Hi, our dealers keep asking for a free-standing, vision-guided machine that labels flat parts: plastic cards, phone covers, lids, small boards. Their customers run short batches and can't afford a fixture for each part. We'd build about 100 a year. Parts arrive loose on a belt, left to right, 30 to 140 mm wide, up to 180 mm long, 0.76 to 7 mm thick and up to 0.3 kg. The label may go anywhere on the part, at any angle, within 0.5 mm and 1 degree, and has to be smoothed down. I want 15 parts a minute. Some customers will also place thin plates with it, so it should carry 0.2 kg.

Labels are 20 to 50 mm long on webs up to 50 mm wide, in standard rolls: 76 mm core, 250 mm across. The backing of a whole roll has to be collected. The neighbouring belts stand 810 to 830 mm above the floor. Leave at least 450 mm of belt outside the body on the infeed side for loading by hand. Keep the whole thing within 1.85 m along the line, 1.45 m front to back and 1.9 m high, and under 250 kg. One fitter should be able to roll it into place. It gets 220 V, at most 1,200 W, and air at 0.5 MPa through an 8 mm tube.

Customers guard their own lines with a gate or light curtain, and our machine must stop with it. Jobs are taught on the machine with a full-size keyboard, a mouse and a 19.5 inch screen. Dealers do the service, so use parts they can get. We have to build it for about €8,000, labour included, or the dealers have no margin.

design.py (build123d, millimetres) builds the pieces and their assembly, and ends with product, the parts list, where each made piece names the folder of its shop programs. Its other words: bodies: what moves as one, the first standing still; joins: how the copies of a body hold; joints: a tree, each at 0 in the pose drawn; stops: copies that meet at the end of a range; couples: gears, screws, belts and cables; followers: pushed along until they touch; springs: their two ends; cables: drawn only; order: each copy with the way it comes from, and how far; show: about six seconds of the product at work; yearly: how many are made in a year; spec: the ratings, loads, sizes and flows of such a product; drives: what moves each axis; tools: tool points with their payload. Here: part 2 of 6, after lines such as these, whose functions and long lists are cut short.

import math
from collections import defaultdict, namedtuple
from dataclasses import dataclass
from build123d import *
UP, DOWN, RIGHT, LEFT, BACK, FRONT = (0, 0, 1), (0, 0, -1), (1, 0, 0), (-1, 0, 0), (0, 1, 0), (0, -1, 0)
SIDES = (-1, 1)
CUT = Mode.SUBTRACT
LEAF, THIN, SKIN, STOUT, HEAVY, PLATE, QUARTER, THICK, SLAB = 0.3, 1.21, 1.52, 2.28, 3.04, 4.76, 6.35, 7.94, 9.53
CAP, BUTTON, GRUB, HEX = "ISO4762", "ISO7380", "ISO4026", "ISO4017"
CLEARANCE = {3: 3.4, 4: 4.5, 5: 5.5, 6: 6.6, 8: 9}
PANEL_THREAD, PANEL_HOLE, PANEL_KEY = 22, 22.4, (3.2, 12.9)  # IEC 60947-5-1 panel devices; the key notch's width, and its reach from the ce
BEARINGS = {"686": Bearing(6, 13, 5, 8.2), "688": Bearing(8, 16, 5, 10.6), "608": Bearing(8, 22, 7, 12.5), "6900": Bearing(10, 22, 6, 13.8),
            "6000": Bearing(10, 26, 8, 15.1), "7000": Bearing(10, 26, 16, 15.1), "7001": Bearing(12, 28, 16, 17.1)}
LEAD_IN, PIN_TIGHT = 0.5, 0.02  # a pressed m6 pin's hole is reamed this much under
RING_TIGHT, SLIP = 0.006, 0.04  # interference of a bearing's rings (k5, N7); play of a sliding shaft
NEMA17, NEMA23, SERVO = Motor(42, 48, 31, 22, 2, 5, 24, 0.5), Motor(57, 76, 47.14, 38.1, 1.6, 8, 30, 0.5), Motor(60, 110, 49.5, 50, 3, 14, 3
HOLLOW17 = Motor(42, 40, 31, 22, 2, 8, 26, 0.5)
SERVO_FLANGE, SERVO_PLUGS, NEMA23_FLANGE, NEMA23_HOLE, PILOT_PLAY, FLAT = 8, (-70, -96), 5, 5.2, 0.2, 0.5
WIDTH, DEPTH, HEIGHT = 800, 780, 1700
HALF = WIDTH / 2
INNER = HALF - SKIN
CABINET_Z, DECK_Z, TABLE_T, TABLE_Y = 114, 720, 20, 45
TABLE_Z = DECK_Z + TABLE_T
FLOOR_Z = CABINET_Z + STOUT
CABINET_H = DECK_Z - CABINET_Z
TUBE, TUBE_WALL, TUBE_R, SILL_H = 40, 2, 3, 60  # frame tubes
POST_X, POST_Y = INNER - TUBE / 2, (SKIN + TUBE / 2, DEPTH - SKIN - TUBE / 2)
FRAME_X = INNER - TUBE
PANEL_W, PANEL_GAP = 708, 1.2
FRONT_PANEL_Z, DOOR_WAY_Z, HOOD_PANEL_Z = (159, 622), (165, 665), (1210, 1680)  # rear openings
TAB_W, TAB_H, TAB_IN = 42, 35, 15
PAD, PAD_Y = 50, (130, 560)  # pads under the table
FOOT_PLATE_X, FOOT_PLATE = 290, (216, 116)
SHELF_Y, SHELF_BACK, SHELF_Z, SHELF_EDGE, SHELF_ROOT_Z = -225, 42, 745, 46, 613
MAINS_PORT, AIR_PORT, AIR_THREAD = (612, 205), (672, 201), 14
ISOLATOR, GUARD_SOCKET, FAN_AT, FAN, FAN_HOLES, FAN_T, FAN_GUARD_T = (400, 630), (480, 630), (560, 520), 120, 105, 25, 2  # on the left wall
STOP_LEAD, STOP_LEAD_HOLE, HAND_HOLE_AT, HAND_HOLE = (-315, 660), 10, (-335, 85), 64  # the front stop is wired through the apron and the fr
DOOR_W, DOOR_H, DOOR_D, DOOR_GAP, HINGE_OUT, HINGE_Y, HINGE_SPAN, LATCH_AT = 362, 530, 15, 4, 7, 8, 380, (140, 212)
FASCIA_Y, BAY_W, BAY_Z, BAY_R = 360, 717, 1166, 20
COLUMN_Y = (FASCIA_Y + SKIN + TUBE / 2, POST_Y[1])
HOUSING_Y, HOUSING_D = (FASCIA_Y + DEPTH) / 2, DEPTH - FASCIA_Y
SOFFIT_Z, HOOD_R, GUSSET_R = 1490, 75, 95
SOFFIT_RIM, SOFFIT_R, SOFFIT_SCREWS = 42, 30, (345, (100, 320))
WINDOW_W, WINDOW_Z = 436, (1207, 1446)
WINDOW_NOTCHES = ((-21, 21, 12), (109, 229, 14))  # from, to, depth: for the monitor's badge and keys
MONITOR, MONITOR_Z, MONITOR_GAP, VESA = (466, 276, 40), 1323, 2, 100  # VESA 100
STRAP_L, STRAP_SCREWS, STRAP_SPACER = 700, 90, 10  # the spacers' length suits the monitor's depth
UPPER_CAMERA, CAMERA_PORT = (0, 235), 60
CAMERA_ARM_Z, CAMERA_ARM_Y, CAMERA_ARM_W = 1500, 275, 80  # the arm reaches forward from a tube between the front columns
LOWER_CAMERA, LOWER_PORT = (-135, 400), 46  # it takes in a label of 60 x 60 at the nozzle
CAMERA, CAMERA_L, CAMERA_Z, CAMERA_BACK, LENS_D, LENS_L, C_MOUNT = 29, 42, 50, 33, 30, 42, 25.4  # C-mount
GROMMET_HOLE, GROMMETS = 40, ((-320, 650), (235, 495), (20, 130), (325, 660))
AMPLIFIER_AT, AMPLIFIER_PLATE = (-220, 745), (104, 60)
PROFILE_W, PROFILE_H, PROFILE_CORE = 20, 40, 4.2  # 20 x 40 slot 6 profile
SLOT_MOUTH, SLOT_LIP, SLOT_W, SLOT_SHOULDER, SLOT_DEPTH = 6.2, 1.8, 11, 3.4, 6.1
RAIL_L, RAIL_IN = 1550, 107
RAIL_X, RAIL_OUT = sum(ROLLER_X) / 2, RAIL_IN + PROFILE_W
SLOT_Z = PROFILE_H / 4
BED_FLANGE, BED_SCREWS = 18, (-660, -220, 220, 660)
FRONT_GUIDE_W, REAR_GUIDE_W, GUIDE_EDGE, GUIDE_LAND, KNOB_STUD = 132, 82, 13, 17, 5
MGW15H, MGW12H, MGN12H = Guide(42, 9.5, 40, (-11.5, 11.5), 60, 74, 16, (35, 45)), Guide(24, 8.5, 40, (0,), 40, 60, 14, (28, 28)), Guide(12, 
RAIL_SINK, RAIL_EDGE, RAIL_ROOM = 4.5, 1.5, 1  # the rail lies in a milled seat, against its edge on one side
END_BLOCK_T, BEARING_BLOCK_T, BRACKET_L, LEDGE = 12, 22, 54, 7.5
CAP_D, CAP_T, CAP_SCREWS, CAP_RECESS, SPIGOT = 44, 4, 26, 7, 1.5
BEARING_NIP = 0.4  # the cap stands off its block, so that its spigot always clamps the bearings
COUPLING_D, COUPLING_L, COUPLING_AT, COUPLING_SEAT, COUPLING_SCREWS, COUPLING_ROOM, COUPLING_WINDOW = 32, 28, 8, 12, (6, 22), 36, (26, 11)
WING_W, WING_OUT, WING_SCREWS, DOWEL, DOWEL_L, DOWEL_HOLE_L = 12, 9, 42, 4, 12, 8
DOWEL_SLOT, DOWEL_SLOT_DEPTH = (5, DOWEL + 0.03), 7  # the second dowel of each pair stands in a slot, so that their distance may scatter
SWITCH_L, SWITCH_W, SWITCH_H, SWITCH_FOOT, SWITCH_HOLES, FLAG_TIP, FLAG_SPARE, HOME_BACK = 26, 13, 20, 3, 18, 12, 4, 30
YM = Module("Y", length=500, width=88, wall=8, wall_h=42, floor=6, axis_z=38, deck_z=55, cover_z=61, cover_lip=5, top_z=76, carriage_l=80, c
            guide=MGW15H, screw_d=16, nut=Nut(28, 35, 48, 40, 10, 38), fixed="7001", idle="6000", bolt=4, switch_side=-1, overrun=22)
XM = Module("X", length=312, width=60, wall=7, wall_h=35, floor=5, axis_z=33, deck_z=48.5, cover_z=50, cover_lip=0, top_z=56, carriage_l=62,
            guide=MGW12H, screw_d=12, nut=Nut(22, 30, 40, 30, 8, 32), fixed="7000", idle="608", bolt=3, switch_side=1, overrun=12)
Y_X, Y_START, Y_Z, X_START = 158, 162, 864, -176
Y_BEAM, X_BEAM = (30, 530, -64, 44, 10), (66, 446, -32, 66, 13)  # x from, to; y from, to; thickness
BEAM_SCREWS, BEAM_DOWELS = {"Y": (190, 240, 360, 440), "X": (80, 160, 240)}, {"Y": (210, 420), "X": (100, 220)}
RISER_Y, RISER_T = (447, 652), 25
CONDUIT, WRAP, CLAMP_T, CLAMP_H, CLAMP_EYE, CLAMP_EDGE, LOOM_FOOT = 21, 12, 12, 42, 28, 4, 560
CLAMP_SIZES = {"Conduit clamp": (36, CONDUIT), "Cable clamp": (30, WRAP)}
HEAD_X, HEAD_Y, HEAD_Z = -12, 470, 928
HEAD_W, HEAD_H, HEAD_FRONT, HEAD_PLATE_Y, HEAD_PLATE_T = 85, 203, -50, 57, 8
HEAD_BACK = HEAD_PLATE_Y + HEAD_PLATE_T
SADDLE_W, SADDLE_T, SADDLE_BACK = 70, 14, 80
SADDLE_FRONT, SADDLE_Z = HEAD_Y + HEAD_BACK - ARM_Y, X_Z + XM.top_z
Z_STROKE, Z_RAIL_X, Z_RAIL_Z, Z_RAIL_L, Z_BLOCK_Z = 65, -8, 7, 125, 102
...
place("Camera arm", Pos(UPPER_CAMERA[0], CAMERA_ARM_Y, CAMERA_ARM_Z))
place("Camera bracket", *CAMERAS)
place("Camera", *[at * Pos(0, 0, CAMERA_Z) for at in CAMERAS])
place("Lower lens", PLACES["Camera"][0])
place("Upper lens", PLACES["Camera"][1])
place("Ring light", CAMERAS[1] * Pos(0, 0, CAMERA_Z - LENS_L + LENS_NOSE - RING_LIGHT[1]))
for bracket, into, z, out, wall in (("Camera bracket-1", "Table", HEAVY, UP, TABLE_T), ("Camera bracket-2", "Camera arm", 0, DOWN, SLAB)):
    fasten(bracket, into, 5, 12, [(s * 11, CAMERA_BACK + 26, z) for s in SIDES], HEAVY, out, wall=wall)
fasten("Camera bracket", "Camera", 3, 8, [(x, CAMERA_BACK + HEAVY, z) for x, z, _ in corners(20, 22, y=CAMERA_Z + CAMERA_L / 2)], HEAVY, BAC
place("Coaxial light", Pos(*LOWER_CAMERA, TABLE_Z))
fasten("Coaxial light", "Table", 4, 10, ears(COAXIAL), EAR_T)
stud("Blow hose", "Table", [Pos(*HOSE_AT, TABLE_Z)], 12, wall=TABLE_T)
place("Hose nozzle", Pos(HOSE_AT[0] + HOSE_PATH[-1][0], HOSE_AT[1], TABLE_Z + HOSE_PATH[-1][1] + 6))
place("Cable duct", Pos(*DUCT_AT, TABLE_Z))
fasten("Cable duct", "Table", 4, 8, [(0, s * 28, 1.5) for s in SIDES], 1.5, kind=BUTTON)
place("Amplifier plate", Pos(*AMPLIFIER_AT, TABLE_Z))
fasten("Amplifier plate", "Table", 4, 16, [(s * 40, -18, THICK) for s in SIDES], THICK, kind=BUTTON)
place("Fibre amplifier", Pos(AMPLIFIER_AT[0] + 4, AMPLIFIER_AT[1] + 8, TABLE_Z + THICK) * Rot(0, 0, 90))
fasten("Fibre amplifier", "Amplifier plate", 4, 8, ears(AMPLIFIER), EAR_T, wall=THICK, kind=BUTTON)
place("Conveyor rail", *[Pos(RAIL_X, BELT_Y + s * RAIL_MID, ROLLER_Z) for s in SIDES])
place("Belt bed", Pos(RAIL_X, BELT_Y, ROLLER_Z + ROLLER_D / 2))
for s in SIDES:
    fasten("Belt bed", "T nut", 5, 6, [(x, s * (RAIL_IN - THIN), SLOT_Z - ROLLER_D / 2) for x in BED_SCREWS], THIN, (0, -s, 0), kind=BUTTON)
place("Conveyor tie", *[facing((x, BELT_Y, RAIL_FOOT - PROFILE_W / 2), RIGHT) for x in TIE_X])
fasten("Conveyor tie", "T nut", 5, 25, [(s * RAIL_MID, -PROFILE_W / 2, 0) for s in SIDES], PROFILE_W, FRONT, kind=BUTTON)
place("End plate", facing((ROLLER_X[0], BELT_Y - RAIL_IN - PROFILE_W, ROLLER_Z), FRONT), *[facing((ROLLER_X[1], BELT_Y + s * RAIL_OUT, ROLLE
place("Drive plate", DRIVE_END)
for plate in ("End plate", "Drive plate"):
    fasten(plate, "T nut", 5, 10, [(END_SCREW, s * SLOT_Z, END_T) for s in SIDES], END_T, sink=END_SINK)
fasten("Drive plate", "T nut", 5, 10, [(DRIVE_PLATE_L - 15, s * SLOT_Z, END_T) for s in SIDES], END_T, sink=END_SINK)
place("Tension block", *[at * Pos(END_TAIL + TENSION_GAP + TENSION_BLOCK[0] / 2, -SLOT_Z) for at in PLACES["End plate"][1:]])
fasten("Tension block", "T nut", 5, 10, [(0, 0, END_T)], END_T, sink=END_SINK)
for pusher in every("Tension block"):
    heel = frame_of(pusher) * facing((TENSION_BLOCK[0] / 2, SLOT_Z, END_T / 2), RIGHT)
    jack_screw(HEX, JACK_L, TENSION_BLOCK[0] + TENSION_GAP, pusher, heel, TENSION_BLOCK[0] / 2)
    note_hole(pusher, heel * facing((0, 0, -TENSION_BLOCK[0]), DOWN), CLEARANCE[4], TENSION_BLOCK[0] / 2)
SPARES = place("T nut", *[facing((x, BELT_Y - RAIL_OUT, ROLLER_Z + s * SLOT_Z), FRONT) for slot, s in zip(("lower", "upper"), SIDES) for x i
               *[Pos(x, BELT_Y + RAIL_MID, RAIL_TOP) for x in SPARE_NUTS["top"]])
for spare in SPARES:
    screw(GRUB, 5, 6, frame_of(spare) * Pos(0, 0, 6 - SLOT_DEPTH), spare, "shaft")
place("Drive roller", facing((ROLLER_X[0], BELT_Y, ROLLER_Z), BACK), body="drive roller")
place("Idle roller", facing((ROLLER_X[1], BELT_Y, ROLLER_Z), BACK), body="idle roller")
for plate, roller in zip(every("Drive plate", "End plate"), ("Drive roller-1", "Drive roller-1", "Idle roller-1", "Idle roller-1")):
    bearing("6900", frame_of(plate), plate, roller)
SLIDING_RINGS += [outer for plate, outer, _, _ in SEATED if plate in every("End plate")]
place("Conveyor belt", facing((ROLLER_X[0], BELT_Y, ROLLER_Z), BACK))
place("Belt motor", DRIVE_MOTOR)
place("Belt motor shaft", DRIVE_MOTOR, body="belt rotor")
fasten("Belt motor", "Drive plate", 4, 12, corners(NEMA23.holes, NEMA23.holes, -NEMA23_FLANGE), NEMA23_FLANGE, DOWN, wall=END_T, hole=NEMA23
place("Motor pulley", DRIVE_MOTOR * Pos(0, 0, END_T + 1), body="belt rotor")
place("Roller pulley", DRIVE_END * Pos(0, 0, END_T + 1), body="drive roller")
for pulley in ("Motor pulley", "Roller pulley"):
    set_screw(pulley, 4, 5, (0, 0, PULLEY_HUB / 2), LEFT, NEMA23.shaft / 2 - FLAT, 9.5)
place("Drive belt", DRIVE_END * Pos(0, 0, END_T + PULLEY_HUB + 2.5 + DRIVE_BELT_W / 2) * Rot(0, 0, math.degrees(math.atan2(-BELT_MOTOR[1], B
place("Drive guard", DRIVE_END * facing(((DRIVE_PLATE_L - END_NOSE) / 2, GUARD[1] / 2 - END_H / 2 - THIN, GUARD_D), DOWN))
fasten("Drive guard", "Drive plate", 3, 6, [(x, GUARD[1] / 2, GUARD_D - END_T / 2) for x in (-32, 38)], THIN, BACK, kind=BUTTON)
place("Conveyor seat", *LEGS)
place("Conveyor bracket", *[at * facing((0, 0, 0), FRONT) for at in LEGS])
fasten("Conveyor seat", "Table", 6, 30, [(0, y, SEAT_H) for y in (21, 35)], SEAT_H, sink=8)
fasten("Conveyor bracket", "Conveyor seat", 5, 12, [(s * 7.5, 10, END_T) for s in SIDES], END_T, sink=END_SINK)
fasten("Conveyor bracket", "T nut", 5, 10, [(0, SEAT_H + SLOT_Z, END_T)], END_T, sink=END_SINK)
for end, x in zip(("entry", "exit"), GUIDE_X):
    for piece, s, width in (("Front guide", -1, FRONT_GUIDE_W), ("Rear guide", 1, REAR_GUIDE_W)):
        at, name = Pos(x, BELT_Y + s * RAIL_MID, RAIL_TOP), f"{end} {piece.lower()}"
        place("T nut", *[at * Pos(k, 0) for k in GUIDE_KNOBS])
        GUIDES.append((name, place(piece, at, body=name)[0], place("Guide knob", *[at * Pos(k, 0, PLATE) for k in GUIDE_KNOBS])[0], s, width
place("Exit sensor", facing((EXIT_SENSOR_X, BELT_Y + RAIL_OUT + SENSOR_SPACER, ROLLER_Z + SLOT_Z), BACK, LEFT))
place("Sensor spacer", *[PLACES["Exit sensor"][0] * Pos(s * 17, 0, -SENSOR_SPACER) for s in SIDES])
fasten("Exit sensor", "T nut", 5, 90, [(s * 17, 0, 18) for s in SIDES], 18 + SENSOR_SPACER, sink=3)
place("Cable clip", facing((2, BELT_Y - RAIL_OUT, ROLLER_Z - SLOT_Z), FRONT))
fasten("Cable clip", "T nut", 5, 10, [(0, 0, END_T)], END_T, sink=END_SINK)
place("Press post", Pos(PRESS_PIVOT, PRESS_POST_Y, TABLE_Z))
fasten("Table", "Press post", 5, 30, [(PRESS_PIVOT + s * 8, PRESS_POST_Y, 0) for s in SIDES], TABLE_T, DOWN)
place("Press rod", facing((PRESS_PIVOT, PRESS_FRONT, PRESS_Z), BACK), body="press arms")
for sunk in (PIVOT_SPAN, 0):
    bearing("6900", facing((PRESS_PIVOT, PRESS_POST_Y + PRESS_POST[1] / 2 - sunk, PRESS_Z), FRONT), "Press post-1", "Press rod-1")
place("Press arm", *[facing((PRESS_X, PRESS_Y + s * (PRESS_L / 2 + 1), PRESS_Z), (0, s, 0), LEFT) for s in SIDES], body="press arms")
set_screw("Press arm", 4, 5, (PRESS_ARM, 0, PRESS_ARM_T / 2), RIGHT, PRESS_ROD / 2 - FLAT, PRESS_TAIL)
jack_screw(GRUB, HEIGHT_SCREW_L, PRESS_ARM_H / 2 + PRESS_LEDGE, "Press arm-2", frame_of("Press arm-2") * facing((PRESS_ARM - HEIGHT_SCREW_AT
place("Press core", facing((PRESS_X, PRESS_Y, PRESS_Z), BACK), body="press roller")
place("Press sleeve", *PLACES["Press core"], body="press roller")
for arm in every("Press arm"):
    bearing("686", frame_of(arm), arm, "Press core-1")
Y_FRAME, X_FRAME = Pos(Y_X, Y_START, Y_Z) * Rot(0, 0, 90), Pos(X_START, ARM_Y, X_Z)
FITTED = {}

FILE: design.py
def lay_module(m, frame, beam, on, moves):
    n, g, rotor = m.name, m.guide, f"{m.name.lower()} screw"
    carriage, axis = frame * Pos(m.carriage_x, 0), lambda x, towards=RIGHT: frame * facing((x, 0, m.axis_z), towards)
    bracket_x = m.length + BEARING_BLOCK_T
    cap_x = bracket_x + BEARING_NIP
    for piece, at in (("beam", frame), ("channel", frame), ("rail", frame * Pos(2, 0, m.floor)), ("end block", frame), ("bearing block", frame * Pos(m.length, 0)),
                      ("bearing cap", axis(cap_x)), ("motor bracket", axis(bracket_x)), ("cover", frame * Pos(0, 0, m.cover_z))):
        place(f"{n} {piece}", at, body=on)
    flag_y = m.switch_side * (m.width / 2 + WING_OUT)
    for piece, at in (("guide block", carriage * Pos(0, 0, m.floor)), ("carriage", carriage), ("ball nut", axis(m.carriage_x + m.carriage_l / 2)),
                      ("flag", carriage * facing((0, flag_y, 0), (0, m.switch_side, 0), (-m.switch_side, 0, 0)))):
        place(f"{n} {piece}", at, body=moves)
    for piece, at in (("ball screw", axis(0)), ("locknut", axis(cap_x - SPIGOT)), ("coupling", axis(bracket_x + COUPLING_AT))):
        place(f"{n} {piece}", at, body=rotor)
    bearing(m.idle, axis(0, LEFT), f"{n} end block-1", f"{n} ball screw-1")
    SLIDING_RINGS.append(SEATED[-1][1])
    bearing(m.fixed, axis(cap_x - SPIGOT, LEFT), f"{n} bearing block-1", f"{n} ball screw-1")
    motor = place("Servo motor", axis(bracket_x + BRACKET_L, LEFT), body=on) + place("Servo shaft", axis(bracket_x + BRACKET_L, LEFT), body=rotor)
    low, high = (m.carriage_x + end + FLAG_REACH[n] - s * (m.overrun - m.blade_half) for end, s in zip(m.stroke, SIDES))
    switches = place("Slot switch", *[frame * Pos(x, flag_y + m.switch_side * THIN / 2) for x in (low, high - HOME_BACK, high)], body=on)
    for switch in switches:
        fasten(switch, f"{n} beam", 3, 8, [(s * SWITCH_HOLES / 2, 0, SWITCH_FOOT) for s in SIDES], SWITCH_FOOT, wall=beam[4])
    bumper_spots = [(s * (m.nut.flange / 2 + 4.5), m.wall_h + 7.5) for s in SIDES]
    stud("Short bumper", f"{n} end block", [frame * facing((0, *spot), RIGHT) for spot in bumper_spots], 3, 4, body=on)
    stud("Long bumper", f"{n} bearing block", [frame * facing((m.length, *spot), LEFT) for spot in bumper_spots], 3, 4, body=on)
    DOWELS[f"{n} carriage"] = place("Dowel", *[carriage * Pos(0, s * m.wing_y, m.top_z - DOWEL_L / 2) for s in SIDES], body=moves)
    FITTED[n] = {"motor": motor, "switches": switches, "bumpers": [every("Short bumper")[-2:], every("Long bumper")[-2:]]}
    wall_y = (m.width - m.wall) / 2
    dowels(f"{n} channel", f"{n} beam", [frame * facing((x, m.switch_side * wall_y, 0), DOWN) for x in BEAM_DOWELS[n]], beam[4])
    for end, x, out in (("end block", 0, LEFT), ("bearing block", m.length, RIGHT)):
        dowels(f"{n} channel", f"{n} {end}", [frame * facing((x, s * (m.width / 2 - DOWEL), DOWEL), out) for s in SIDES])
    wall_spots = [(s * wall_y, z) for s in SIDES for z in (18, m.wall_h - 6)]
    fasten(f"{n} beam", f"{n} channel", 4, 16, [(x, s * wall_y, -beam[4]) for x in BEAM_SCREWS[n] for s in SIDES], beam[4], DOWN, sink=(beam[4] > 10) * 4.5)
    fasten(f"{n} rail", f"{n} channel", 4, 2 * m.bolt + 2, rail_spots(g, m.length - 4), g.rail_h, sink=RAIL_SINK, wall=m.floor)
    fasten(f"{n} carriage", f"{n} guide block", m.bolt, 30, corners(*g.holes, m.deck_z), m.deck_z - m.seat_z, sink=m.deck_z - m.seat_z + m.bolt - 30)
    nut_spots = corners(m.nut.circle * math.cos(math.pi / 6), m.nut.circle / 2, m.nut.flange_t)
    fasten(f"{n} ball nut", f"{n} carriage", m.bolt, 2 * m.bolt + 4, nut_spots, m.nut.flange_t, sink=m.bolt + 0.2)
    fasten(f"{n} end block", f"{n} channel", m.bolt, 20, [(-END_BLOCK_T, y, z) for y, z in wall_spots], END_BLOCK_T, LEFT, kind=BUTTON)
    under_bracket = 5 * (m.width <= SERVO.square)
    fasten(f"{n} bearing block", f"{n} channel", m.bolt, 30 - under_bracket, [(BEARING_BLOCK_T, y, z) for y, z in wall_spots], BEARING_BLOCK_T, RIGHT, sink=under_bracket)
    fasten(f"{n} bearing cap", f"{n} bearing block", 3, 10, corners(CAP_SCREWS, CAP_SCREWS, CAP_T), CAP_T + BEARING_NIP, kind=BUTTON)
    fasten(motor[0], f"{n} bearing block", 5, 70, corners(SERVO.holes, SERVO.holes, -SERVO_FLANGE), SERVO_FLANGE + BRACKET_L, DOWN, via=(f"{n} motor bracket", SERVO_FLANGE))
    for z, seat in zip(COUPLING_SCREWS, (BEARINGS[m.fixed].bore / 2 - 1 - FLAT, SERVO.shaft / 2 - SERVO.flat)):
        set_screw(f"{n} coupling", 4, 10, (0, 0, z), LEFT, seat, COUPLING_D / 2)
    for block, x in (("end block", -END_BLOCK_T / 2), ("bearing block", m.length + LEDGE / 2 - 0.5)):
        fasten(f"{n} cover", f"{n} {block}", 3, 6, [(x, s * 18, SKIN) for s in SIDES], SKIN, kind=BUTTON)
    fasten(f"{n} flag", f"{n} carriage", 3, 6, [(s * 10, m.wall_h + 9, THIN) for s in SIDES], THIN, kind=BUTTON)


FLAG_REACH = {"Y": 0, "X": 46}  # from the carriage's middle to the flag's blade
place("Riser", *[Pos(Y_X, y, TABLE_Z) for y in RISER_Y])
fasten("Table", "Riser", 8, 35, [(Y_X + s * 28, y, 0) for y in RISER_Y for s in SIDES], TABLE_T, DOWN)
lay_module(YM, Y_FRAME, Y_BEAM, "frame", "arm")
lay_module(XM, X_FRAME, X_BEAM, "arm", "head")
fasten("Y beam", "Riser", 6, 16, [(y - Y_START, s * 28, 0) for y in RISER_Y for s in SIDES], Y_BEAM[4], sink=6.2)
locate("X beam", DOWELS["Y carriage"], X_BEAM[4])
fasten("X beam", "Y carriage", 5, 16, corners(2 * YM.wing_y, WING_SCREWS, 0, Y_X - X_START), X_BEAM[4], sink=5.5)

# Head
HEAD, SADDLE = Pos(HEAD_X, HEAD_Y, HEAD_Z), X_FRAME * Pos(XM.carriage_x, 0, XM.top_z)


def on_head(x, z, y=HEAD_PLATE_Y, x_dir=RIGHT):
    return HEAD * facing((x, y, z), FRONT, x_dir)


place("Saddle", SADDLE, body="head")
place("Head plate", on_head(0, 0, HEAD_BACK), body="head")
locate("Saddle", DOWELS["X carriage"], SADDLE_T)
fasten("Saddle", "X carriage", 5, 16, corners(WING_SCREWS, 2 * XM.wing_y, SADDLE_T), SADDLE_T, sink=6)
fasten("Head plate", "Saddle", 4, 12, [(x, SADDLE_Z + SADDLE_T / 2 - HEAD_Z, HEAD_PLATE_T) for x in (-20, 2, 20)], HEAD_PLATE_T, sink=4.2)
EJECTOR = (30, 44, 24)
place("Ejector", SADDLE * Pos(0, 8, SADDLE_T) * Rot(0, 0, 90), body="head")
fasten("Ejector", "Saddle", 4, 8, ears(EJECTOR), EAR_T, kind=BUTTON)
place("Z rail", on_head(Z_RAIL_X, Z_RAIL_Z, x_dir=UP), body="head")
fasten("Z rail", "Head plate", 3, 10, rail_spots(MGN12H, Z_RAIL_L), MGN12H.rail_h, sink=RAIL_SINK, wall=HEAD_PLATE_T)
place("Z guide block", on_head(Z_RAIL_X, Z_BLOCK_Z, x_dir=UP), body="slide")
place("Z slide", on_head(0, 0, SLIDE_Y + SLIDE_T), body="slide")
fasten("Z slide", "Z guide block", 3, 12, corners(*MGN12H.holes, SLIDE_T, Z_RAIL_X, Z_BLOCK_Z), SLIDE_T, sink=5)
place("Stepper motor", on_head(Z_BELT_X, Z_MOTOR_Z, HEAD_BACK), body="head")
place("Stepper shaft", *PLACES["Stepper motor"], body="z rotor")
fasten("Head plate", "Stepper motor", 3, 8, corners(NEMA17.holes, NEMA17.holes, HEAD_PLATE_T, Z_BELT_X, Z_MOTOR_Z), HEAD_PLATE_T, sink=4)
place("Z pulley", on_head(Z_BELT_X, Z_MOTOR_Z, Z_BELT_Y + GT2_W / 2 + 1.5 + PULLEY_HUB), body="z rotor")
set_screw("Z pulley", 3, 5, (0, 0, PULLEY_HUB / 2), LEFT, NEMA17.shaft / 2 - FLAT, 8)
place("Idler stud", on_head(Z_BELT_X, Z_IDLER_Z), body="head")
place("Lock nut M5", HEAD * facing((Z_BELT_X, HEAD_BACK, Z_IDLER_Z), BACK), body="head")
place("Z idler", on_head(Z_BELT_X, Z_IDLER_Z, Z_BELT_Y + GT2_W / 2 + 1.5), body="z idler")
place("Z belt", on_head(Z_BELT_X, Z_IDLER_Z, Z_BELT_Y, UP), body="head")
place("Belt clamp", HEAD * facing((LUG_X, SLIDE_Y, SLIDE_Z[1] - LUG_H / 2), RIGHT), body="slide")
fasten("Belt clamp", "Z slide", 3, 10, [(4.5, s * 7, BELT_CLAMP_T) for s in SIDES], BELT_CLAMP_T)
stud("Stop pin", "Head plate", [on_head(*STOP_PIN)], 6, wall=HEAD_PLATE_T, body="head")
stud("Upper anchor", "Head plate", [on_head(SPRING_X, SPRING_Z[1])], 4, wall=HEAD_PLATE_T, body="head")
stud("Lower anchor", "Z slide", [on_head(SPRING_X, SPRING_Z[0], SLIDE_Y)], 3, 6, body="slide")
LIFT_SPRING_L = SPRING_Z[1] - SPRING_Z[0] - ANCHOR_D
place("Lift spring", HEAD * Pos(SPRING_X, SPRING_Y, SPRING_Z[0] + ANCHOR_D / 2), body="head")
Z_SWITCH = place("Slot switch", on_head(SLIDE_X[0] - THIN / 2, SLIDE_Z[1] + 18, x_dir=UP), body="head")[0]
fasten(Z_SWITCH, "Head plate", 3, 8, [(s * SWITCH_HOLES / 2, 0, SWITCH_FOOT) for s in SIDES], SWITCH_FOOT, wall=HEAD_PLATE_T)
place("Z flag", HEAD * facing((SLIDE_X[0], SLIDE_Y + 8.5, SLIDE_Z[1]), LEFT, UP), body="slide")
fasten("Z flag", "Z slide", 3, 6, [(x, 0, THIN) for x in (-5, -20)], THIN, kind=BUTTON)
R_FACE = HEAD * facing((0, 0, SLIDE_Z[0]), DOWN, LEFT)
place("Motor shelf", HEAD * Pos(0, 0, SLIDE_Z[0] - R_SHELF_T), body="slide")
place("R motor", R_FACE, body="slide")
place("R shaft", R_FACE, body="spindle")
fasten("Motor shelf", "Z slide", 4, 12, [(x, SLIDE_Y + SLIDE_T / 2, 0) for x in (-16, 2)], R_SHELF_T, DOWN, sink=4.2)
fasten("Motor shelf", "R motor", 3, 8, corners(HOLLOW17.holes, HOLLOW17.holes), R_SHELF_T, DOWN, sink=4)
R_TAIL = 6
UNION = HEAD * Pos(0, 0, SLIDE_Z[0] + HOLLOW17.length + R_TAIL)
place("Union stem", UNION, body="spindle")
place("Union elbow", UNION, body="slide")
place("Nozzle holder", HEAD * Pos(0, 0, HOLDER_Z), body="spindle")
set_screw("Nozzle holder", 4, 12, (0, 0, HOLDER_H - 6), RIGHT, HOLLOW17.shaft / 2 - FLAT, HOLDER_D / 2)
place("Shaft seal", HEAD * Pos(0, 0, SHAFT_END_Z - SEAL_GAP / 2), body="spindle")
place("Key pin", HEAD * facing((KEY_PIN_L / 2, 0, HOLDER_Z + KEY_PIN_Z), LEFT), body="spindle")
place("Float spring", HEAD * Pos(0, 0, HOLDER_Z + STEM_IN), body="spindle")
place("Nozzle", HEAD * Pos(0, 0, NOZZLE_Z), body="nozzle")
place("Nozzle pad", HEAD * Pos(0, 0, NOZZLE_Z - NOZZLE_PAD_T), body="nozzle")
COVER = (HEAD_W + 2 * THIN, HEAD_H + 2, HEAD_BACK - HEAD_FRONT)
for side, s in (("Head cover", -1), ("Head cheek", 1)):
    place(side, HEAD * facing((0, HEAD_FRONT, COVER[1] / 2), BACK, LEFT), body="head")
    fasten(side, "Head plate", 3, 6, [(s * COVER[0] / 2, y, COVER[2] - HEAD_PLATE_T / 2) for y in (-88, 15)], THIN, (s, 0, 0), kind=BUTTON)
place("Edge strip", *PLACES["Head cover"], body="head")
stud("Air throttle", "Head plate", [HEAD * facing((HEAD_W / 2, HEAD_BACK - HEAD_PLATE_T / 2, HEAD_H - 6), RIGHT)], 4, 4, body="head")
CLAMPS = (("Saddle", SADDLE * facing((0, SADDLE_BACK - 15, 0), DOWN, BACK), "head"), ("X beam", X_FRAME * facing((X_BEAM[1] - 30, X_BEAM[3] - 15, 0), UP, BACK), "arm"),
          ("X beam", X_FRAME * facing((X_BEAM[1] - 20, X_BEAM[2] + 8, -X_BEAM[4]), DOWN), "arm"), ("Table", Pos(X_START + X_BEAM[1] - 20, LOOM_FOOT, TABLE_Z), "frame"),
          ("Table", Pos(Y_X + 56, LOOM_FOOT, TABLE_Z), "frame"))
for piece, (carrier, at, body) in zip(("Cable clamp", "Cable clamp", "Conduit clamp", "Conduit clamp", "Cable clamp"), CLAMPS):
    fasten(place(piece, at, body=body)[0], carrier, 3, 40, [(s * (CLAMP_SIZES[piece][0] / 2 - CLAMP_EDGE), 0, CLAMP_H) for s in SIDES], CLAMP_H, sink=8)

# Label feeder
FEEDER = Pos(FEEDER_X, PEEL_Y, TABLE_Z)
CHEEK_OUT = FEEDER_W / 2 + CHEEK_T


def across(spot, x=0, towards=RIGHT):
    return FEEDER * facing((x, *spot), towards)


place("Feeder base", FEEDER)
fasten("Feeder base", "Table", 6, 16, [(s * 20, y, FEEDER_BASE_T) for y in (150, 228) for s in SIDES], FEEDER_BASE_T, sink=6.2, wall=TABLE_T)
CHEEKS = {"Motor cheek": -1, "Platform cheek": -1, "Belt cheek": 1}
for cheek, s in CHEEKS.items():
    place(cheek, FEEDER * Pos(s * FEEDER_W / 2, 0))
place("Cheek spacer", FEEDER * Pos(0, *CHEEK_SPACER_AT))
place("Peel blade", FEEDER * Pos(0, 0, CHEEK_SEAT))

place("Pick platform", FEEDER * Pos(0, -PLATFORM_GAP - PLATFORM_L / 2, CHEEK_SEAT))
for piece, left, thick, rows in (("Peel blade", "Motor cheek", BLADE_T, BLADE_SCREWS), ("Pick platform", "Platform cheek", PLATFORM_T, [s * PLATFORM_SCREWS / 2 for s in SIDES])):
    for cheek in (left, "Belt cheek"):
        fasten(piece, cheek, 3, 12, [(CHEEKS[cheek] * (FEEDER_W + CHEEK_T) / 2, y, thick) for y in rows], thick, kind=BUTTON)
place("Sensor bridge", FEEDER * Pos(0, *BRIDGE))
place("Drag leaf", FEEDER * Pos(0, BRIDGE[0], BRIDGE[1] + BRIDGE_T))
fasten("Drag leaf", "Sensor bridge", 3, 6, [(s * 12, 0, LEAF) for s in SIDES], LEAF, wall=BRIDGE_T, kind=BUTTON)
stud("Fibre head", "Sensor bridge", PLACES["Drag leaf"], 4, wall=BRIDGE_T)
place("Feeder rod", *[across(spot) for spot in (FORK_PIVOT, *WEB_ROLLERS)])
place("Pinch fork", FEEDER * Pos(0, 0, PINCH[1] - FORK_T / 2), body="pinch fork")
note_hole("Pinch fork-1", across(FORK_PIVOT, (FEEDER_W - END_PLAY) / 2), WEB_ROLLER_BORE, FEEDER_W - END_PLAY)
place("Pinch pin", across(PINCH, -FORK_W / 2), body="pinch fork")
for s in SIDES:
    note_hole("Pinch fork-1", across(PINCH, s * FORK_W / 2, (s, 0, 0)), FEEDER_ROD - PIN_TIGHT, (FORK_W - PINCH_L) / 2, reamed=True)
place("Pinch roller", across(PINCH), body="pinch roller")
place("Nip spring", FEEDER * Pos(0, NIP_SPRING_Y, FEEDER_BASE_T - NIP_SEATS[0]))
place("Nip cam", across(CAM), body="nip cam")
place("Nip knob", across(CAM, -CHEEK_OUT - 1, LEFT), body="nip cam")
set_screw("Nip knob", 4, 5, (0, 0, CAM_STUB / 2), BACK, FEEDER_ROD / 2 - FLAT, 9)
place("Web roller", across(WEB_ROLLERS[0]), body="web roller")
place("Web roller", across(WEB_ROLLERS[1]), body="liner roller")
place("Web collar", *[across(WEB_ROLLERS[0], s * (WEB_W + WEB_COLLAR[1]) / 2) for s in SIDES], body="web roller")
set_screw("Web collar", 3, 5, (0, 0, 0), BACK, WEB_ROLLER_D / 2, WEB_COLLAR[0] / 2)
for washer in place("Roller washer", *[across(spot, -FEEDER_W / 2, LEFT) for spot in WEB_ROLLERS]):
    screw(BUTTON, 4, 8, frame_of(washer) * Pos(0, 0, ROLLER_WASHER[1]), washer, "Feeder rod")
place("Capstan", across(CAPSTAN), body="capstan")
place("Liner spool", across(SPOOL), body="spool")
SPOOL_FACE = FEEDER_W / 2 - 1
place("Spool flange", across(SPOOL, -SPOOL_FACE, LEFT), body="spool")
SPOOL_KNOB = place("Guide knob", across(SPOOL, -SPOOL_FACE - SKIN, LEFT), body="spool")[0]
tapped("Liner spool", across(SPOOL, -SPOOL_FACE, LEFT), KNOB_STUD, 9)
place("Liner clip", across(SPOOL, SPOOL_FACE - 4 - CLIP_LEG), body="spool")
place("Stepper motor", across(FEED_MOTOR, -FEEDER_W / 2, LEFT))
place("Stepper shaft", across(FEED_MOTOR, -FEEDER_W / 2, LEFT) * Rot(0, 0, 90 - GEAR_LEAN), body="feed rotor")
place("Feed pinion", across(FEED_MOTOR, -CHEEK_OUT - 1, LEFT) * Rot(0, 0, 90 - GEAR_LEAN), body="feed rotor")
place("Feed gear", across(CAPSTAN, -CHEEK_OUT - 1, LEFT) * Rot(0, 0, -GEAR_LEAN), body="capstan")
set_screw("Feed pinion", 3, 5, (0, 0, GEAR_W + GEAR_HUB / 2), LEFT, NEMA17.shaft / 2 - FLAT, 9)
set_screw("Feed gear", 4, 5, (0, 0, GEAR_W + GEAR_HUB / 2), FRONT, FEEDER_ROD / 2, 9)
place("Slip clutch", across(CAPSTAN, CHEEK_OUT + 1), body="capstan")
place("Cord pulley", across(SPOOL, CHEEK_OUT + 1), body="spool")
for pulley in ("Slip clutch", "Cord pulley"):
    set_screw(pulley, 4, 5, (0, 0, PULLEY_HUB / 2), BACK, FEEDER_ROD / 2, 9)
place("Slip belt", across(CAPSTAN, CHEEK_OUT + 1 + PULLEY_HUB + 3) * Rot(0, 0, math.degrees(math.atan2(SPOOL[1] - CAPSTAN[1], SPOOL[0] - CAPSTAN[0]))))
SPACER_SPOTS = [(CHEEK_SPACER_AT[0], CHEEK_SPACER_AT[1] + s * CHEEK_SPACER_SCREWS / 2) for s in SIDES]
for cheek, into, size, spots in (("Belt cheek", "Feeder base", 4, [(y, FEEDER_BASE_T / 2 + 0.5) for y in (-44, 80, 205)]), ("Belt cheek", "Feeder rod", 4, (FORK_PIVOT, *WEB_ROLLERS)),
                                 ("Belt cheek", "Sensor bridge", 3, [(BRIDGE[0] + s * 3.8, BRIDGE[1] + BRIDGE_T / 2) for s in SIDES]), ("Belt cheek", "Cheek spacer", 4, SPACER_SPOTS),
                                 ("Platform cheek", "Feeder base", 4, [(y, FEEDER_BASE_T / 2 + 0.5) for y in (-44, -14)]), ("Platform cheek", "Feeder rod", 4, [FORK_PIVOT]),
                                 ("Motor cheek", "Cheek spacer", 4, SPACER_SPOTS)):
    fasten(cheek, into, size, 2 * size + 4, [(CHEEKS[cheek] * CHEEK_T, *spot) for spot in spots], CHEEK_T, (CHEEKS[cheek], 0, 0), sink=size + 0.2)
for cheek in ("Motor cheek", "Belt cheek"):
    x, out = CHEEKS[cheek] * FEEDER_W / 2, (CHEEKS[cheek], 0, 0)
    bearing("688", across(CAPSTAN, x, out), f"{cheek}-1", "Capstan-1")
    dowels("Cheek spacer", cheek, [across((CHEEK_SPACER_AT[0], CHEEK_SPACER_AT[1] + s * CHEEK_SPACER_DOWELS / 2), x, out) for s in SIDES], CHEEK_T)
SPOOL_END = CHEEK_OUT + SPOOL_BRACKET_T
place("Spool bracket", FEEDER * Pos(CHEEK_OUT, *SPOOL) * Rot(-90, 0, 0))
fasten("Spool bracket", "Belt cheek", 4, 25, [(SPOOL_BRACKET_T, sum(SPOOL_BRACKET[1:]) / 2, s * 6) for s in SIDES], SPOOL_BRACKET_T, RIGHT, sink=6, wall=CHEEK_T)
bearing("688", across(SPOOL, FEEDER_W / 2), "Belt cheek-1", "Liner spool-1")
bearing("688", across(SPOOL, SPOOL_END, LEFT), "Spool bracket-1", "Liner spool-1")
SLIDING_RINGS.append(SEATED[-1][2])  # it slips on the spool's stub, and the end screw keeps it
screw(BUTTON, 5, 8, across(SPOOL, SPOOL_END), "Liner spool-1", "Liner spool")
tapped("Liner spool", across(SPOOL, SPOOL_END), 5, 8)
place("Gear guard", across(GEAR_GUARD_AT, -CHEEK_OUT - GUARD_SPACER - THIN))
stud("Guard spacer", "Motor cheek", [PLACES["Gear guard"][0] * facing((*spot, GUARD_SPACER + THIN), DOWN) for spot in GEAR_GUARD_SPOTS], 3, wall=CHEEK_T)
fasten("Gear guard", "Guard spacer", 3, 6, [(*spot, 0) for spot in GEAR_GUARD_SPOTS], THIN, DOWN, kind=BUTTON)
fasten("Motor cheek", "Stepper motor", 3, 8, [(-CHEEK_T, y, z) for y, z, _ in corners(NEMA17.holes, NEMA17.holes, 0, *FEED_MOTOR)], CHEEK_T, LEFT, sink=4)

# Roll stand
place("Roll arm", Pos(ROLL_X, ROLL_Y, TABLE_Z))
place("Roll post", Pos(ROLL_X, ROLL_Y, TABLE_Z + ROLL_BAR[1]))
ROLL_POST_H = ROLL_Z - TABLE_Z - ROLL_BAR[1]
fasten("Roll arm", "Table", 6, 25, [(0, y, ROLL_BAR[1]) for y in (-195, -140)], ROLL_BAR[1], wall=TABLE_T)
fasten("Roll arm", "Roll post", 5, 25, [(0, s * 7, 0) for s in SIDES], ROLL_BAR[1], DOWN)
place("Roll shaft", facing((ROLL_X + ROLL_BAR[1] / 2, ROLL_Y, ROLL_Z), LEFT))
set_screw("Roll post", 6, 8, (0, 0, ROLL_POST_H), UP, ROLL_SHAFT / 2, ROLL_BAR[0] / 2)
place("Roll collar", *[facing((x, ROLL_Y, ROLL_Z), RIGHT, up) for x, up in zip(COLLAR_X, (BACK, UP))])
place("Thumb screw", *[at * facing((ROLL_SHAFT / 2, 0, 0), RIGHT) for at in PLACES["Roll collar"]])
tapped("Roll collar-1", PLACES["Roll collar"][0] * facing((COLLAR_D / 2, 0, 0), RIGHT), 4, wall=COLLAR_D / 2 - ROLL_SHAFT / 4)


# Earth bonds, each on a toothed washer and a screw of its own
CEILING_TAB = place("Panel tab", Pos(300, 690, BAY_Z + 2 + SKIN + PLATE) * Rot(0, 0, -90))[0]
BONDS = {"inlet": ("Panel tab", frame_of(FLOOR_TABS[-2]), PLATE), "cabinet": ("Panel tab", frame_of(FLOOR_TABS[-1]), PLATE),
         "plate": ("Electrical plate", on_plate(165, 335) * Rot(0, 0, 180), QUARTER), "table": ("Table", facing((300, 420, DECK_Z), DOWN), 0),
         "robot": ("Y motor bracket", frame_of("Y motor bracket-1") * facing((0, -SERVO.square / 2, 24), FRONT), 0), "housing": ("Panel tab", frame_of(CEILING_TAB), PLATE),
         "arm": ("X motor bracket", frame_of("X motor bracket-1") * facing((SERVO.square / 2, 0, 24), RIGHT), 0),
         **{f"{hand} door": (None, frame_of(f"{hand.title()} door-1") * Pos(s * DOOR_BOND[0], DOOR_BOND[1], SKIN) * Rot(0, 0, 90 * s), 0) for hand, s in DOORS.items()}}
LUGS = {}
for name, (into, at, wall) in BONDS.items():
    body = BODY[f"{into}-1"] if into else name
    LUGS[name] = place("Earth washer", at, body=body) + place("Earth lug", at * Pos(0, 0, EARTH_WASHER), body=body)
    if into:
        fasten(LUGS[name][1], into, 4, 6, [(0, 0, LUG_T)], LUG_T + EARTH_WASHER, wall=wall, kind=BUTTON)
for hand, s in DOORS.items():
    fasten(f"{hand.title()} door", "Lock nut M4", 4, 10, [(s * DOOR_BOND[0], DOOR_BOND[1], 0)], SKIN + EARTH_WASHER + LUG_T, DOWN, kind=BUTTON)
    LUGS[f"{hand} door"].append(every("Lock nut M4")[-1])

# Unwind brake
place("Brake bracket", Pos(BRAKE_X, ROLL_Y, BRAKE_Z))
BRAKE_SEAT_AT = point(frame_of("Roll post-1").inverse(), BRAKE_X, ROLL_Y, BRAKE_Z)
fasten("Brake bracket", "Roll post", 4, 12, [(PLATE, s * BRAKE_SCREWS / 2, 0) for s in SIDES], PLATE, RIGHT, wall=ROLL_BAR[1] - BRAKE_SEAT)
BRAKE_FOOT = Pos(FEEDER_X, ROLL_Y + BRAKE_REACH, BRAKE_Z)
place("Brake leaf", BRAKE_FOOT)
BRAKE_SPOTS = [BRAKE_FOOT * facing((0, 0, s * BRAKE_STUDS / 2), BACK) for s in SIDES]
place("Brake stud", *[at * Pos(0, 0, -PLATE) for at in BRAKE_SPOTS])
BRAKE_NUTS = place("Lock nut M4", *[at * Pos(0, 0, BRAKE_LEAF_T) for at in BRAKE_SPOTS])
for at in BRAKE_SPOTS:
    note_hole("Brake bracket-1", at, BRAKE_STUD[0], PLATE, reamed=True)
    note_hole("Brake leaf-1", at * Pos(0, 0, BRAKE_LEAF_T), CLEARANCE[BRAKE_STUD[0]], BRAKE_LEAF_T)
place("Brake shoe", *[BRAKE_FOOT * Pos(0, 0, BRAKE_KNEE) * Rot(-BRAKE_RISE, 0, 0) * Pos(s * BRAKE_SHOE_T / 2, BRAKE_SHOE_R - BRAKE_LEAF_L, BRAKE_LEAF_T) for s in SIDES])

# ---------------------------------------------------------------- features that many pieces share

ON_BASE = (Align.CENTER, Align.CENTER, Align.MIN)

def outline(points, plane=Plane.XY):
    """A sketch through corners (u, v) or (u, v, radius)."""
    area = sum(p[0] * q[1] - q[0] * p[1] for p, q in zip(points, [*points[1:], points[0]]))
    with BuildSketch(plane) as sketch:
        Polygon(*[p[:2] for p in points[::1 if area > 0 else -1]], align=None)
        for u, v, radius in (p for p in points if len(p) > 2 and p[2]):
            fillet(sketch.vertices().sort_by_distance((u, v, 0))[0], radius)
    return sketch.sketch


def folded(path, t, radius=None):
    """The section of a sheet bent along a path; the metal lies to its left."""
    radius, path = radius or t, [Vector(*p) for p in path]
    runs = [(q - p).normalized() for p, q in zip(path, path[1:])]
    near, far = [], []
    for p, a, b in zip(path, runs[:1] + runs, runs + runs[-1:]):
        q = p + Vector(-a.Y - b.Y, a.X + b.X) * (t / (1 + a.dot(b)))
        radii = (0, 0) if a == b else (radius + t, radius) if a.cross(b).Z > 0 else (radius, radius + t)
        near.append((p.X, p.Y, radii[0]))
        far.append((q.X, q.Y, radii[1]))
    return near + far[::-1]


def channel(width, depth, t):
    return folded([(-width / 2, depth), (-width / 2, 0), (width / 2, 0), (width / 2, depth)], t)


def block(x0, x1, y0, y1, z0, z1, mode=Mode.ADD):
    with Locations(((x0 + x1) / 2, (y0 + y1) / 2, (z0 + z1) / 2)):
        Box(abs(x1 - x0), abs(y1 - y0), abs(z1 - z0), mode=mode)


def boss(d, length, at=(0, 0, 0), along=UP, mode=Mode.ADD):
    with Locations(facing(at, along)):
        Cylinder(d / 2, length, align=ON_BASE, mode=mode)


def bore(d, depth, at=(0, 0, 0), along=UP):
    boss(d, depth, at, along, CUT)


def led_bore(d, depth, at=(0, 0, 0), along=UP):
    """A bore with a lead-in chamfer at its mouth."""
    bore(d, depth, at, along)
    with Locations(facing(at, along)):
        Cone(d / 2 + LEAD_IN, d / 2 - LEAD_IN, 2 * LEAD_IN, align=ON_BASE, mode=CUT)


def pad(width, height, radius, z0, z1, at=(0, 0), mode=Mode.ADD):
    """A rounded rectangle, extruded along z."""
    with BuildSketch(Plane.XY.offset(z0)) as sketch:
        with Locations(at):
            RectangleRounded(width, height, radius)
    extrude(sketch.sketch, z1 - z0, mode=mode)


def hexagon(across_flats, z0, z1):
    with BuildSketch(Plane.XY.offset(z0)) as sketch:
        RegularPolygon(across_flats / 2, 6, major_radius=False)
    extrude(sketch.sketch, z1 - z0)


def turned(profile):
    """Revolves a profile of (diameter, z) about z."""
    revolve(outline([(d / 2, z) for d, z in profile], Plane.XZ), Axis.Z)


def tray(width, height, depth, t):
    """A sheet on z = 0 with its sides and ends folded up; the corners are relieved."""
    relief = 3 * t
    extrude(outline(channel(width, depth, t), Plane.XZ), height / 2 - relief, both=True)
    for end in SIDES:
        flap = folded([(0, 0), (end * height / 2, 0), (end * height / 2, depth)][::end], t)
        extrude(outline(flap, Plane.YZ), width / 2 - relief, both=True)
        block(t + 0.4 - width / 2, width / 2 - t - 0.4, end * height / 2, end * (height / 2 - t), relief, depth)
        for s in SIDES:
            block(s * width / 2, s * (width / 2 - t), 0, end * height / 2, relief, depth)


def screw_holes(piece):
    """The clearance holes, counterbores and tapped holes of a piece's fastenings."""
    steps = defaultdict(list)
    for hole in HOLES[piece]:
        for d, depth in ((hole.d, hole.depth * (hole.depth > hole.tap_depth)), (hole.tap, hole.tap_depth), (hole.sink_d, hole.sink)):
            if depth:
                steps[d, depth].append(facing(hole.at, hole.along))
    for (d, depth), mouths in steps.items():
        with Locations(*mouths):
            Cylinder(d / 2, depth, align=ON_BASE, mode=CUT)


def dowel_seats(piece):
    """The hole and the slot for each pair of dowels that locates a piece."""
    for seats in DOWEL_SEATS[piece]:
        bore(DOWEL, seats.wall or DOWEL_HOLE_L, seats.hole, seats.along)
        with BuildSketch(Plane(seats.slot, Vector(seats.slot) - Vector(seats.hole), seats.along)) as slot:
            SlotOverall(*DOWEL_SLOT)
        extrude(slot.sketch, DOWEL_SLOT_DEPTH, mode=CUT)


def panel_holes(piece):
    """The holes of a sheet's 22 mm devices, each with the notch that keeps its device from turning."""
    with BuildSketch(*KEYED[piece]) as holes:
        Circle(PANEL_HOLE / 2)
        Rectangle(PANEL_KEY[1], PANEL_KEY[0], align=(Align.MIN, Align.CENTER))
    extrude(holes.sketch, -SKIN, mode=CUT)


# ---------------------------------------------------------------- cabinet


def frame_tube(plane, length, height=TUBE, both=True):
    with BuildSketch(plane) as section:
        RectangleRounded(TUBE, height, TUBE_R)
        RectangleRounded(TUBE - 2 * TUBE_WALL, height - 2 * TUBE_WALL, TUBE_R - TUBE_WALL, mode=CUT)
    extrude(section.sketch, length / (1 + both), both=both)


def make_post():
    with BuildPart() as post:
        frame_tube(Plane.XY, DECK_Z - FLOOR_Z, both=False)
    return post.part


def make_cross_tube():
    with BuildPart() as tube:
        frame_tube(Plane.YZ, 2 * FRAME_X)
    return tube.part


def make_side_tube():
    with BuildPart() as tube:
        frame_tube(Plane.XZ, POST_Y[1] - POST_Y[0] - TUBE)
    return tube.part


def make_floor():
    with BuildPart() as floor:
        pad(2 * INNER, DEPTH - 2 * SKIN, TUBE_R, 0, STOUT)
        screw_holes("Floor")
    return floor.part


def make_foot_plate():
    with BuildPart() as plate:
        pad(*FOOT_PLATE, 4, 0, SLAB)
        screw_holes("Foot plate")
    return plate.part


def make_table_pad():
    with BuildPart() as plate:
        pad(PAD, PAD, 2, 0, SLAB)
        screw_holes("Table pad")
    return plate.part


def make_panel_tab():
    with BuildPart() as tab:
        pad(TAB_W, TAB_H, 2, -PLATE, 0)
        screw_holes("Panel tab")
    return tab.part


def panel_way(heights, mode=Mode.ADD):
    with Locations((0, sum(heights) / 2)):
        RectangleRounded(PANEL_W, heights[1] - heights[0], 2, mode=mode)


def end_skin(heights):
    with BuildSketch(Plane.XZ) as face:
        Rectangle(2 * INNER, CABINET_H, align=(Align.CENTER, Align.MIN))
        panel_way([z - CABINET_Z for z in heights], CUT)
    extrude(face.sketch, -SKIN)


def make_front_skin():
    with BuildPart() as skin:
        end_skin(FRONT_PANEL_Z)
        bore(STOP_LEAD_HOLE, SKIN, (STOP_LEAD[0], 0, STOP_LEAD[1] - CABINET_Z), BACK)
    return skin.part


def make_rear_skin():
    with BuildPart() as skin:
        end_skin(DOOR_WAY_Z)
    return skin.part


def side_skin():
    """The cabinet's side runs on as the shelf's cheek."""
    edge = [(0, CABINET_Z), (DEPTH, CABINET_Z), (DEPTH, DECK_Z), (SHELF_BACK, DECK_Z), (SHELF_BACK, SHELF_Z, 3), (SHELF_Y, SHELF_Z, 3), (SHELF_Y, SHELF_Z - SHELF_EDGE), (0, SHELF_ROOT_Z)]
    extrude(outline([(y, z - CABINET_Z, *r) for y, z, *r in edge], Plane.YZ), SKIN)


def make_left_skin():
    with BuildPart() as skin:
        side_skin()
        panel_holes("Left skin")
        with BuildSketch(Plane.YZ):  # fan grille
            for rise in range(-45, 46, 10):
                with Locations((FAN_AT[0], FAN_AT[1] - CABINET_Z + rise)):
                    SlotOverall(2 * round(math.sqrt((FAN / 2 - 5) ** 2 - rise ** 2)), 5)
        extrude(amount=SKIN, mode=CUT)
        screw_holes("Left skin")
    return skin.part


def make_right_skin():
    with BuildPart() as skin:
        side_skin()
        panel_holes("Right skin")
        bore(AIR_THREAD + 0.5, SKIN, (0, AIR_PORT[0], AIR_PORT[1] - CABINET_Z), RIGHT)
    return skin.part


def make_shelf():
    section = folded([(SHELF_BACK, DECK_Z - SHELF_Z), (SHELF_BACK, 0), (SHELF_Y, 0), (SHELF_Y, -SHELF_EDGE)], SKIN)
    with BuildPart() as shelf:
        extrude(outline(section, Plane.YZ), INNER, both=True)
    return shelf.part


def make_shelf_apron():
    with BuildPart() as apron:
        block(-INNER, INNER, 0, math.hypot(APRON_RUN, APRON_RISE) - SKIN * math.tan(APRON_ANGLE), 0, SKIN)
        bore(HAND_HOLE, SKIN, (*HAND_HOLE_AT, 0))
    return apron.part


def flush_panel(piece, heights):
    with BuildPart() as panel:
        pad(PANEL_W - 2 * PANEL_GAP, heights[1] - heights[0] - 2 * PANEL_GAP, 2, 0, SKIN)
        screw_holes(piece)
    return panel.part


def make_front_panel():
    return flush_panel("Front panel", FRONT_PANEL_Z)


def make_hood_panel():
    return flush_panel("Hood panel", HOOD_PANEL_Z)


def door(piece):
    with BuildPart() as leaf:
        tray(DOOR_W, DOOR_H, DOOR_D, SKIN)
        panel_holes(piece)
        with BuildSketch():
            with Locations((0, -DOOR_H / 4)), GridLocations(100, 14, 2, 6):
                SlotOverall(85, 5)
        extrude(amount=SKIN, mode=CUT)
        screw_holes(piece)
    return leaf.part


def make_left_door():
    return door("Left door")


def make_right_door():
    return door("Right door")


def make_table():
    with BuildPart() as table:
        block(-HALF, HALF, TABLE_Y, DEPTH, 0, TABLE_T)
        with BuildSketch():
            with Locations(*GROMMETS):
                Circle(GROMMET_HOLE / 2)
            with Locations(LOWER_CAMERA):
                Circle(LOWER_PORT / 2)
        extrude(amount=TABLE_T, mode=CUT)
        screw_holes("Table")
    return table.part


def make_electrical_plate():
    with BuildPart() as plate:
        pad(*ELECTRIC_PLATE, 4, 0, QUARTER)
        screw_holes("Electrical plate")
    return plate.part


def make_interface_board():
    with BuildPart() as board:
        Box(*BOARD, BOARD_T, align=ON_BASE)
        with Locations(*BOARD_SPOTS):
            Hole(3.2 / 2)
    return board.part


def make_amplifier_plate():
    with BuildPart() as plate:
        pad(*AMPLIFIER_PLATE, 4, 0, THICK)
        screw_holes("Amplifier plate")
    return plate.part


# ---------------------------------------------------------------- upper housing


def make_column():
    with BuildPart() as column:
        frame_tube(Plane.XY, HEIGHT - SKIN - TABLE_Z, both=False)
    return column.part


def make_sill():
    with BuildPart() as sill:
        frame_tube(Plane.XZ, COLUMN_Y[1] - COLUMN_Y[0] - TUBE, SILL_H)
        screw_holes("Sill")
    return sill.part


def portal(top):
    """A sheet that stands on two legs round the work bay."""
    half = [(BAY_W / 2, BAY_Z - TABLE_Z, BAY_R), (BAY_W / 2, 0, 0), (INNER, 0, 0), (INNER, top - TABLE_Z, 0)]
    extrude(outline(half + [(-x, z, r) for x, z, r in half[::-1]], Plane.XZ), -SKIN)


def make_fascia():
    low, high = (z - TABLE_Z for z in WINDOW_Z)
    with BuildPart() as fascia:
        portal(SOFFIT_Z + 2 * SKIN)
        block(-WINDOW_W / 2, WINDOW_W / 2, 0, SKIN, low, high, CUT)
        for x0, x1, depth in WINDOW_NOTCHES:
            block(x0, x1, 0, SKIN, low - depth, low, CUT)
    return fascia.part


def make_rear_fascia():
    with BuildPart() as fascia:
        portal(HEIGHT)
        with BuildSketch(Plane.XZ):
            panel_way([z - TABLE_Z for z in HOOD_PANEL_Z])
        extrude(amount=-SKIN, mode=CUT)
        panel_holes("Rear fascia")
    return fascia.part


def gusset(x=0, y=0):
    reach = GUSSET_R + SKIN
    block(x, x + SKIN, y - reach, y, -reach, 0)
    bore(2 * GUSSET_R, SKIN, (x, y - reach, -reach), RIGHT)


def make_gusset_cheek():
    with BuildPart() as cheek:
        gusset()
    return cheek.part


def make_gusset_strip():
    with BuildPart() as strip:
        with BuildSketch(Plane.YZ):
            Circle(GUSSET_R + SKIN)
            Circle(GUSSET_R, mode=CUT)
            Rectangle(2 * GUSSET_R, 2 * GUSSET_R, align=Align.MIN, mode=Mode.INTERSECT)
        extrude(amount=TUBE / 2, both=True)
    return strip.part


def make_bay_ceiling():
    with BuildPart() as ceiling:
        pad(2 * FRAME_X, HOUSING_D - 2 * SKIN, 1, 0, SKIN)
    return ceiling.part


def hood_lid(depth):
    extrude(outline([(-INNER, SKIN, HOOD_R - SKIN), (INNER, SKIN, HOOD_R - SKIN), (INNER, depth), (-INNER, depth)]), SKIN)


def soffit_way(gap=0):
    half, front, radius = PANEL_W / 2 - gap, SOFFIT_RIM + gap, SOFFIT_R - gap
    return outline([(-half, front, radius), (half, front, radius), (half, FASCIA_Y - gap), (-half, FASCIA_Y - gap)])


def make_soffit():
    with BuildPart() as soffit:
        hood_lid(FASCIA_Y)
        extrude(soffit_way(), SKIN, mode=CUT)
    return soffit.part


def make_soffit_panel():
    with BuildPart() as panel:
        extrude(soffit_way(PANEL_GAP), SKIN)
        bore(CAMERA_PORT, SKIN, (*UPPER_CAMERA, 0))
        screw_holes("Soffit panel")
    return panel.part


def make_hood_top():
    with BuildPart() as top:
        hood_lid(DEPTH - SKIN)
    return top.part


def make_hood_shell():
    """Both side walls and the hood's band, rolled from one sheet."""
    with BuildPart() as shell:
        extrude(outline(folded([(-HALF, DEPTH), (-HALF, 0), (HALF, 0), (HALF, DEPTH)], SKIN, HOOD_R - SKIN)), HEIGHT - SOFFIT_Z)
        for x in (-HALF, INNER):
            gusset(x, FASCIA_Y)
            block(x, x + SKIN, FASCIA_Y, DEPTH, TABLE_Z - SOFFIT_Z, 0)
        panel_holes("Hood shell")
    return shell.part


def make_monitor_strap():
    with BuildPart() as strap:
        extrude(outline(channel(VESA + 40, 20, SKIN), Plane.YZ), STRAP_L / 2, both=True)
        screw_holes("Monitor strap")
    return strap.part


def make_camera_arm():
    length = COLUMN_Y[0] + TUBE / 2 - CAMERA_ARM_Y
    with BuildPart() as arm:
        pad(CAMERA_ARM_W, length, 4, 0, SLAB, (0, length / 2))
        screw_holes("Camera arm")
    return arm.part


def make_camera_bracket():
    section = folded([(CAMERA_BACK, CAMERA_Z + CAMERA_L), (CAMERA_BACK, 0), (CAMERA_BACK + 38, 0)], HEAVY)
    with BuildPart() as bracket:
        extrude(outline(section, Plane.YZ), 20, both=True)
        screw_holes("Camera bracket")
    return bracket.part


# ---------------------------------------------------------------- conveyor


def profile_section(plane):
    """20 x 40 aluminium profile with six slots 6."""
    floor = SLOT_W / 2 - SLOT_DEPTH + SLOT_SHOULDER
    half = [(SLOT_MOUTH / 2, 1, 0), (SLOT_MOUTH / 2, -SLOT_LIP, 0), (SLOT_W / 2, -SLOT_LIP, 0), (SLOT_W / 2, -SLOT_SHOULDER, 0), (floor, -SLOT_DEPTH, 0)]
    slot = outline(half + [(-u, v, r) for u, v, r in half[::-1]])
    with BuildSketch(plane) as section:
        Rectangle(PROFILE_W, PROFILE_H)
        chamfer(section.vertices(), 0.8)
        for s in SIDES:
            for turn in (90, 270, 90 - 90 * s):
                add(Pos(0, s * SLOT_Z) * Rot(0, 0, turn) * Pos(0, PROFILE_W / 2) * slot, mode=CUT)
            with Locations((0, s * SLOT_Z)):
                Circle(PROFILE_CORE / 2, mode=CUT)
        Rectangle(PROFILE_W - 2 * SLOT_LIP - 1, 6, mode=CUT)
    return section.sketch


def make_conveyor_rail():
    with BuildPart() as rail:
        extrude(profile_section(Plane.YZ), RAIL_L / 2, both=True)
    return rail.part


def make_conveyor_tie():
    with BuildPart() as tie:
        extrude(profile_section(Plane.YZ), RAIL_OUT, both=True)
        screw_holes("Conveyor tie")
    return tie.part


def make_belt_bed():
    section = folded([(RAIL_IN, -BED_FLANGE), (RAIL_IN, 0), (-RAIL_IN, 0), (-RAIL_IN, -BED_FLANGE)], THIN)
    with BuildPart() as bed:
        extrude(outline(section, Plane.YZ), RAIL_L / 2, both=True)
        screw_holes("Belt bed")
    return bed.part


def bearing_seat(number, relief_depth, at=(0, 0, 0), along=UP, deeper=0, play=-RING_TIGHT):
    """A seat whose shoulder touches the outer ring only: N7, unless it is given play."""
    size = BEARINGS[number]
    led_bore(size.outside + play, size.width + deeper, at, along)
    bore(size.outside - (3 if size.outside < 20 else 4), size.width + deeper + relief_depth, at, along)
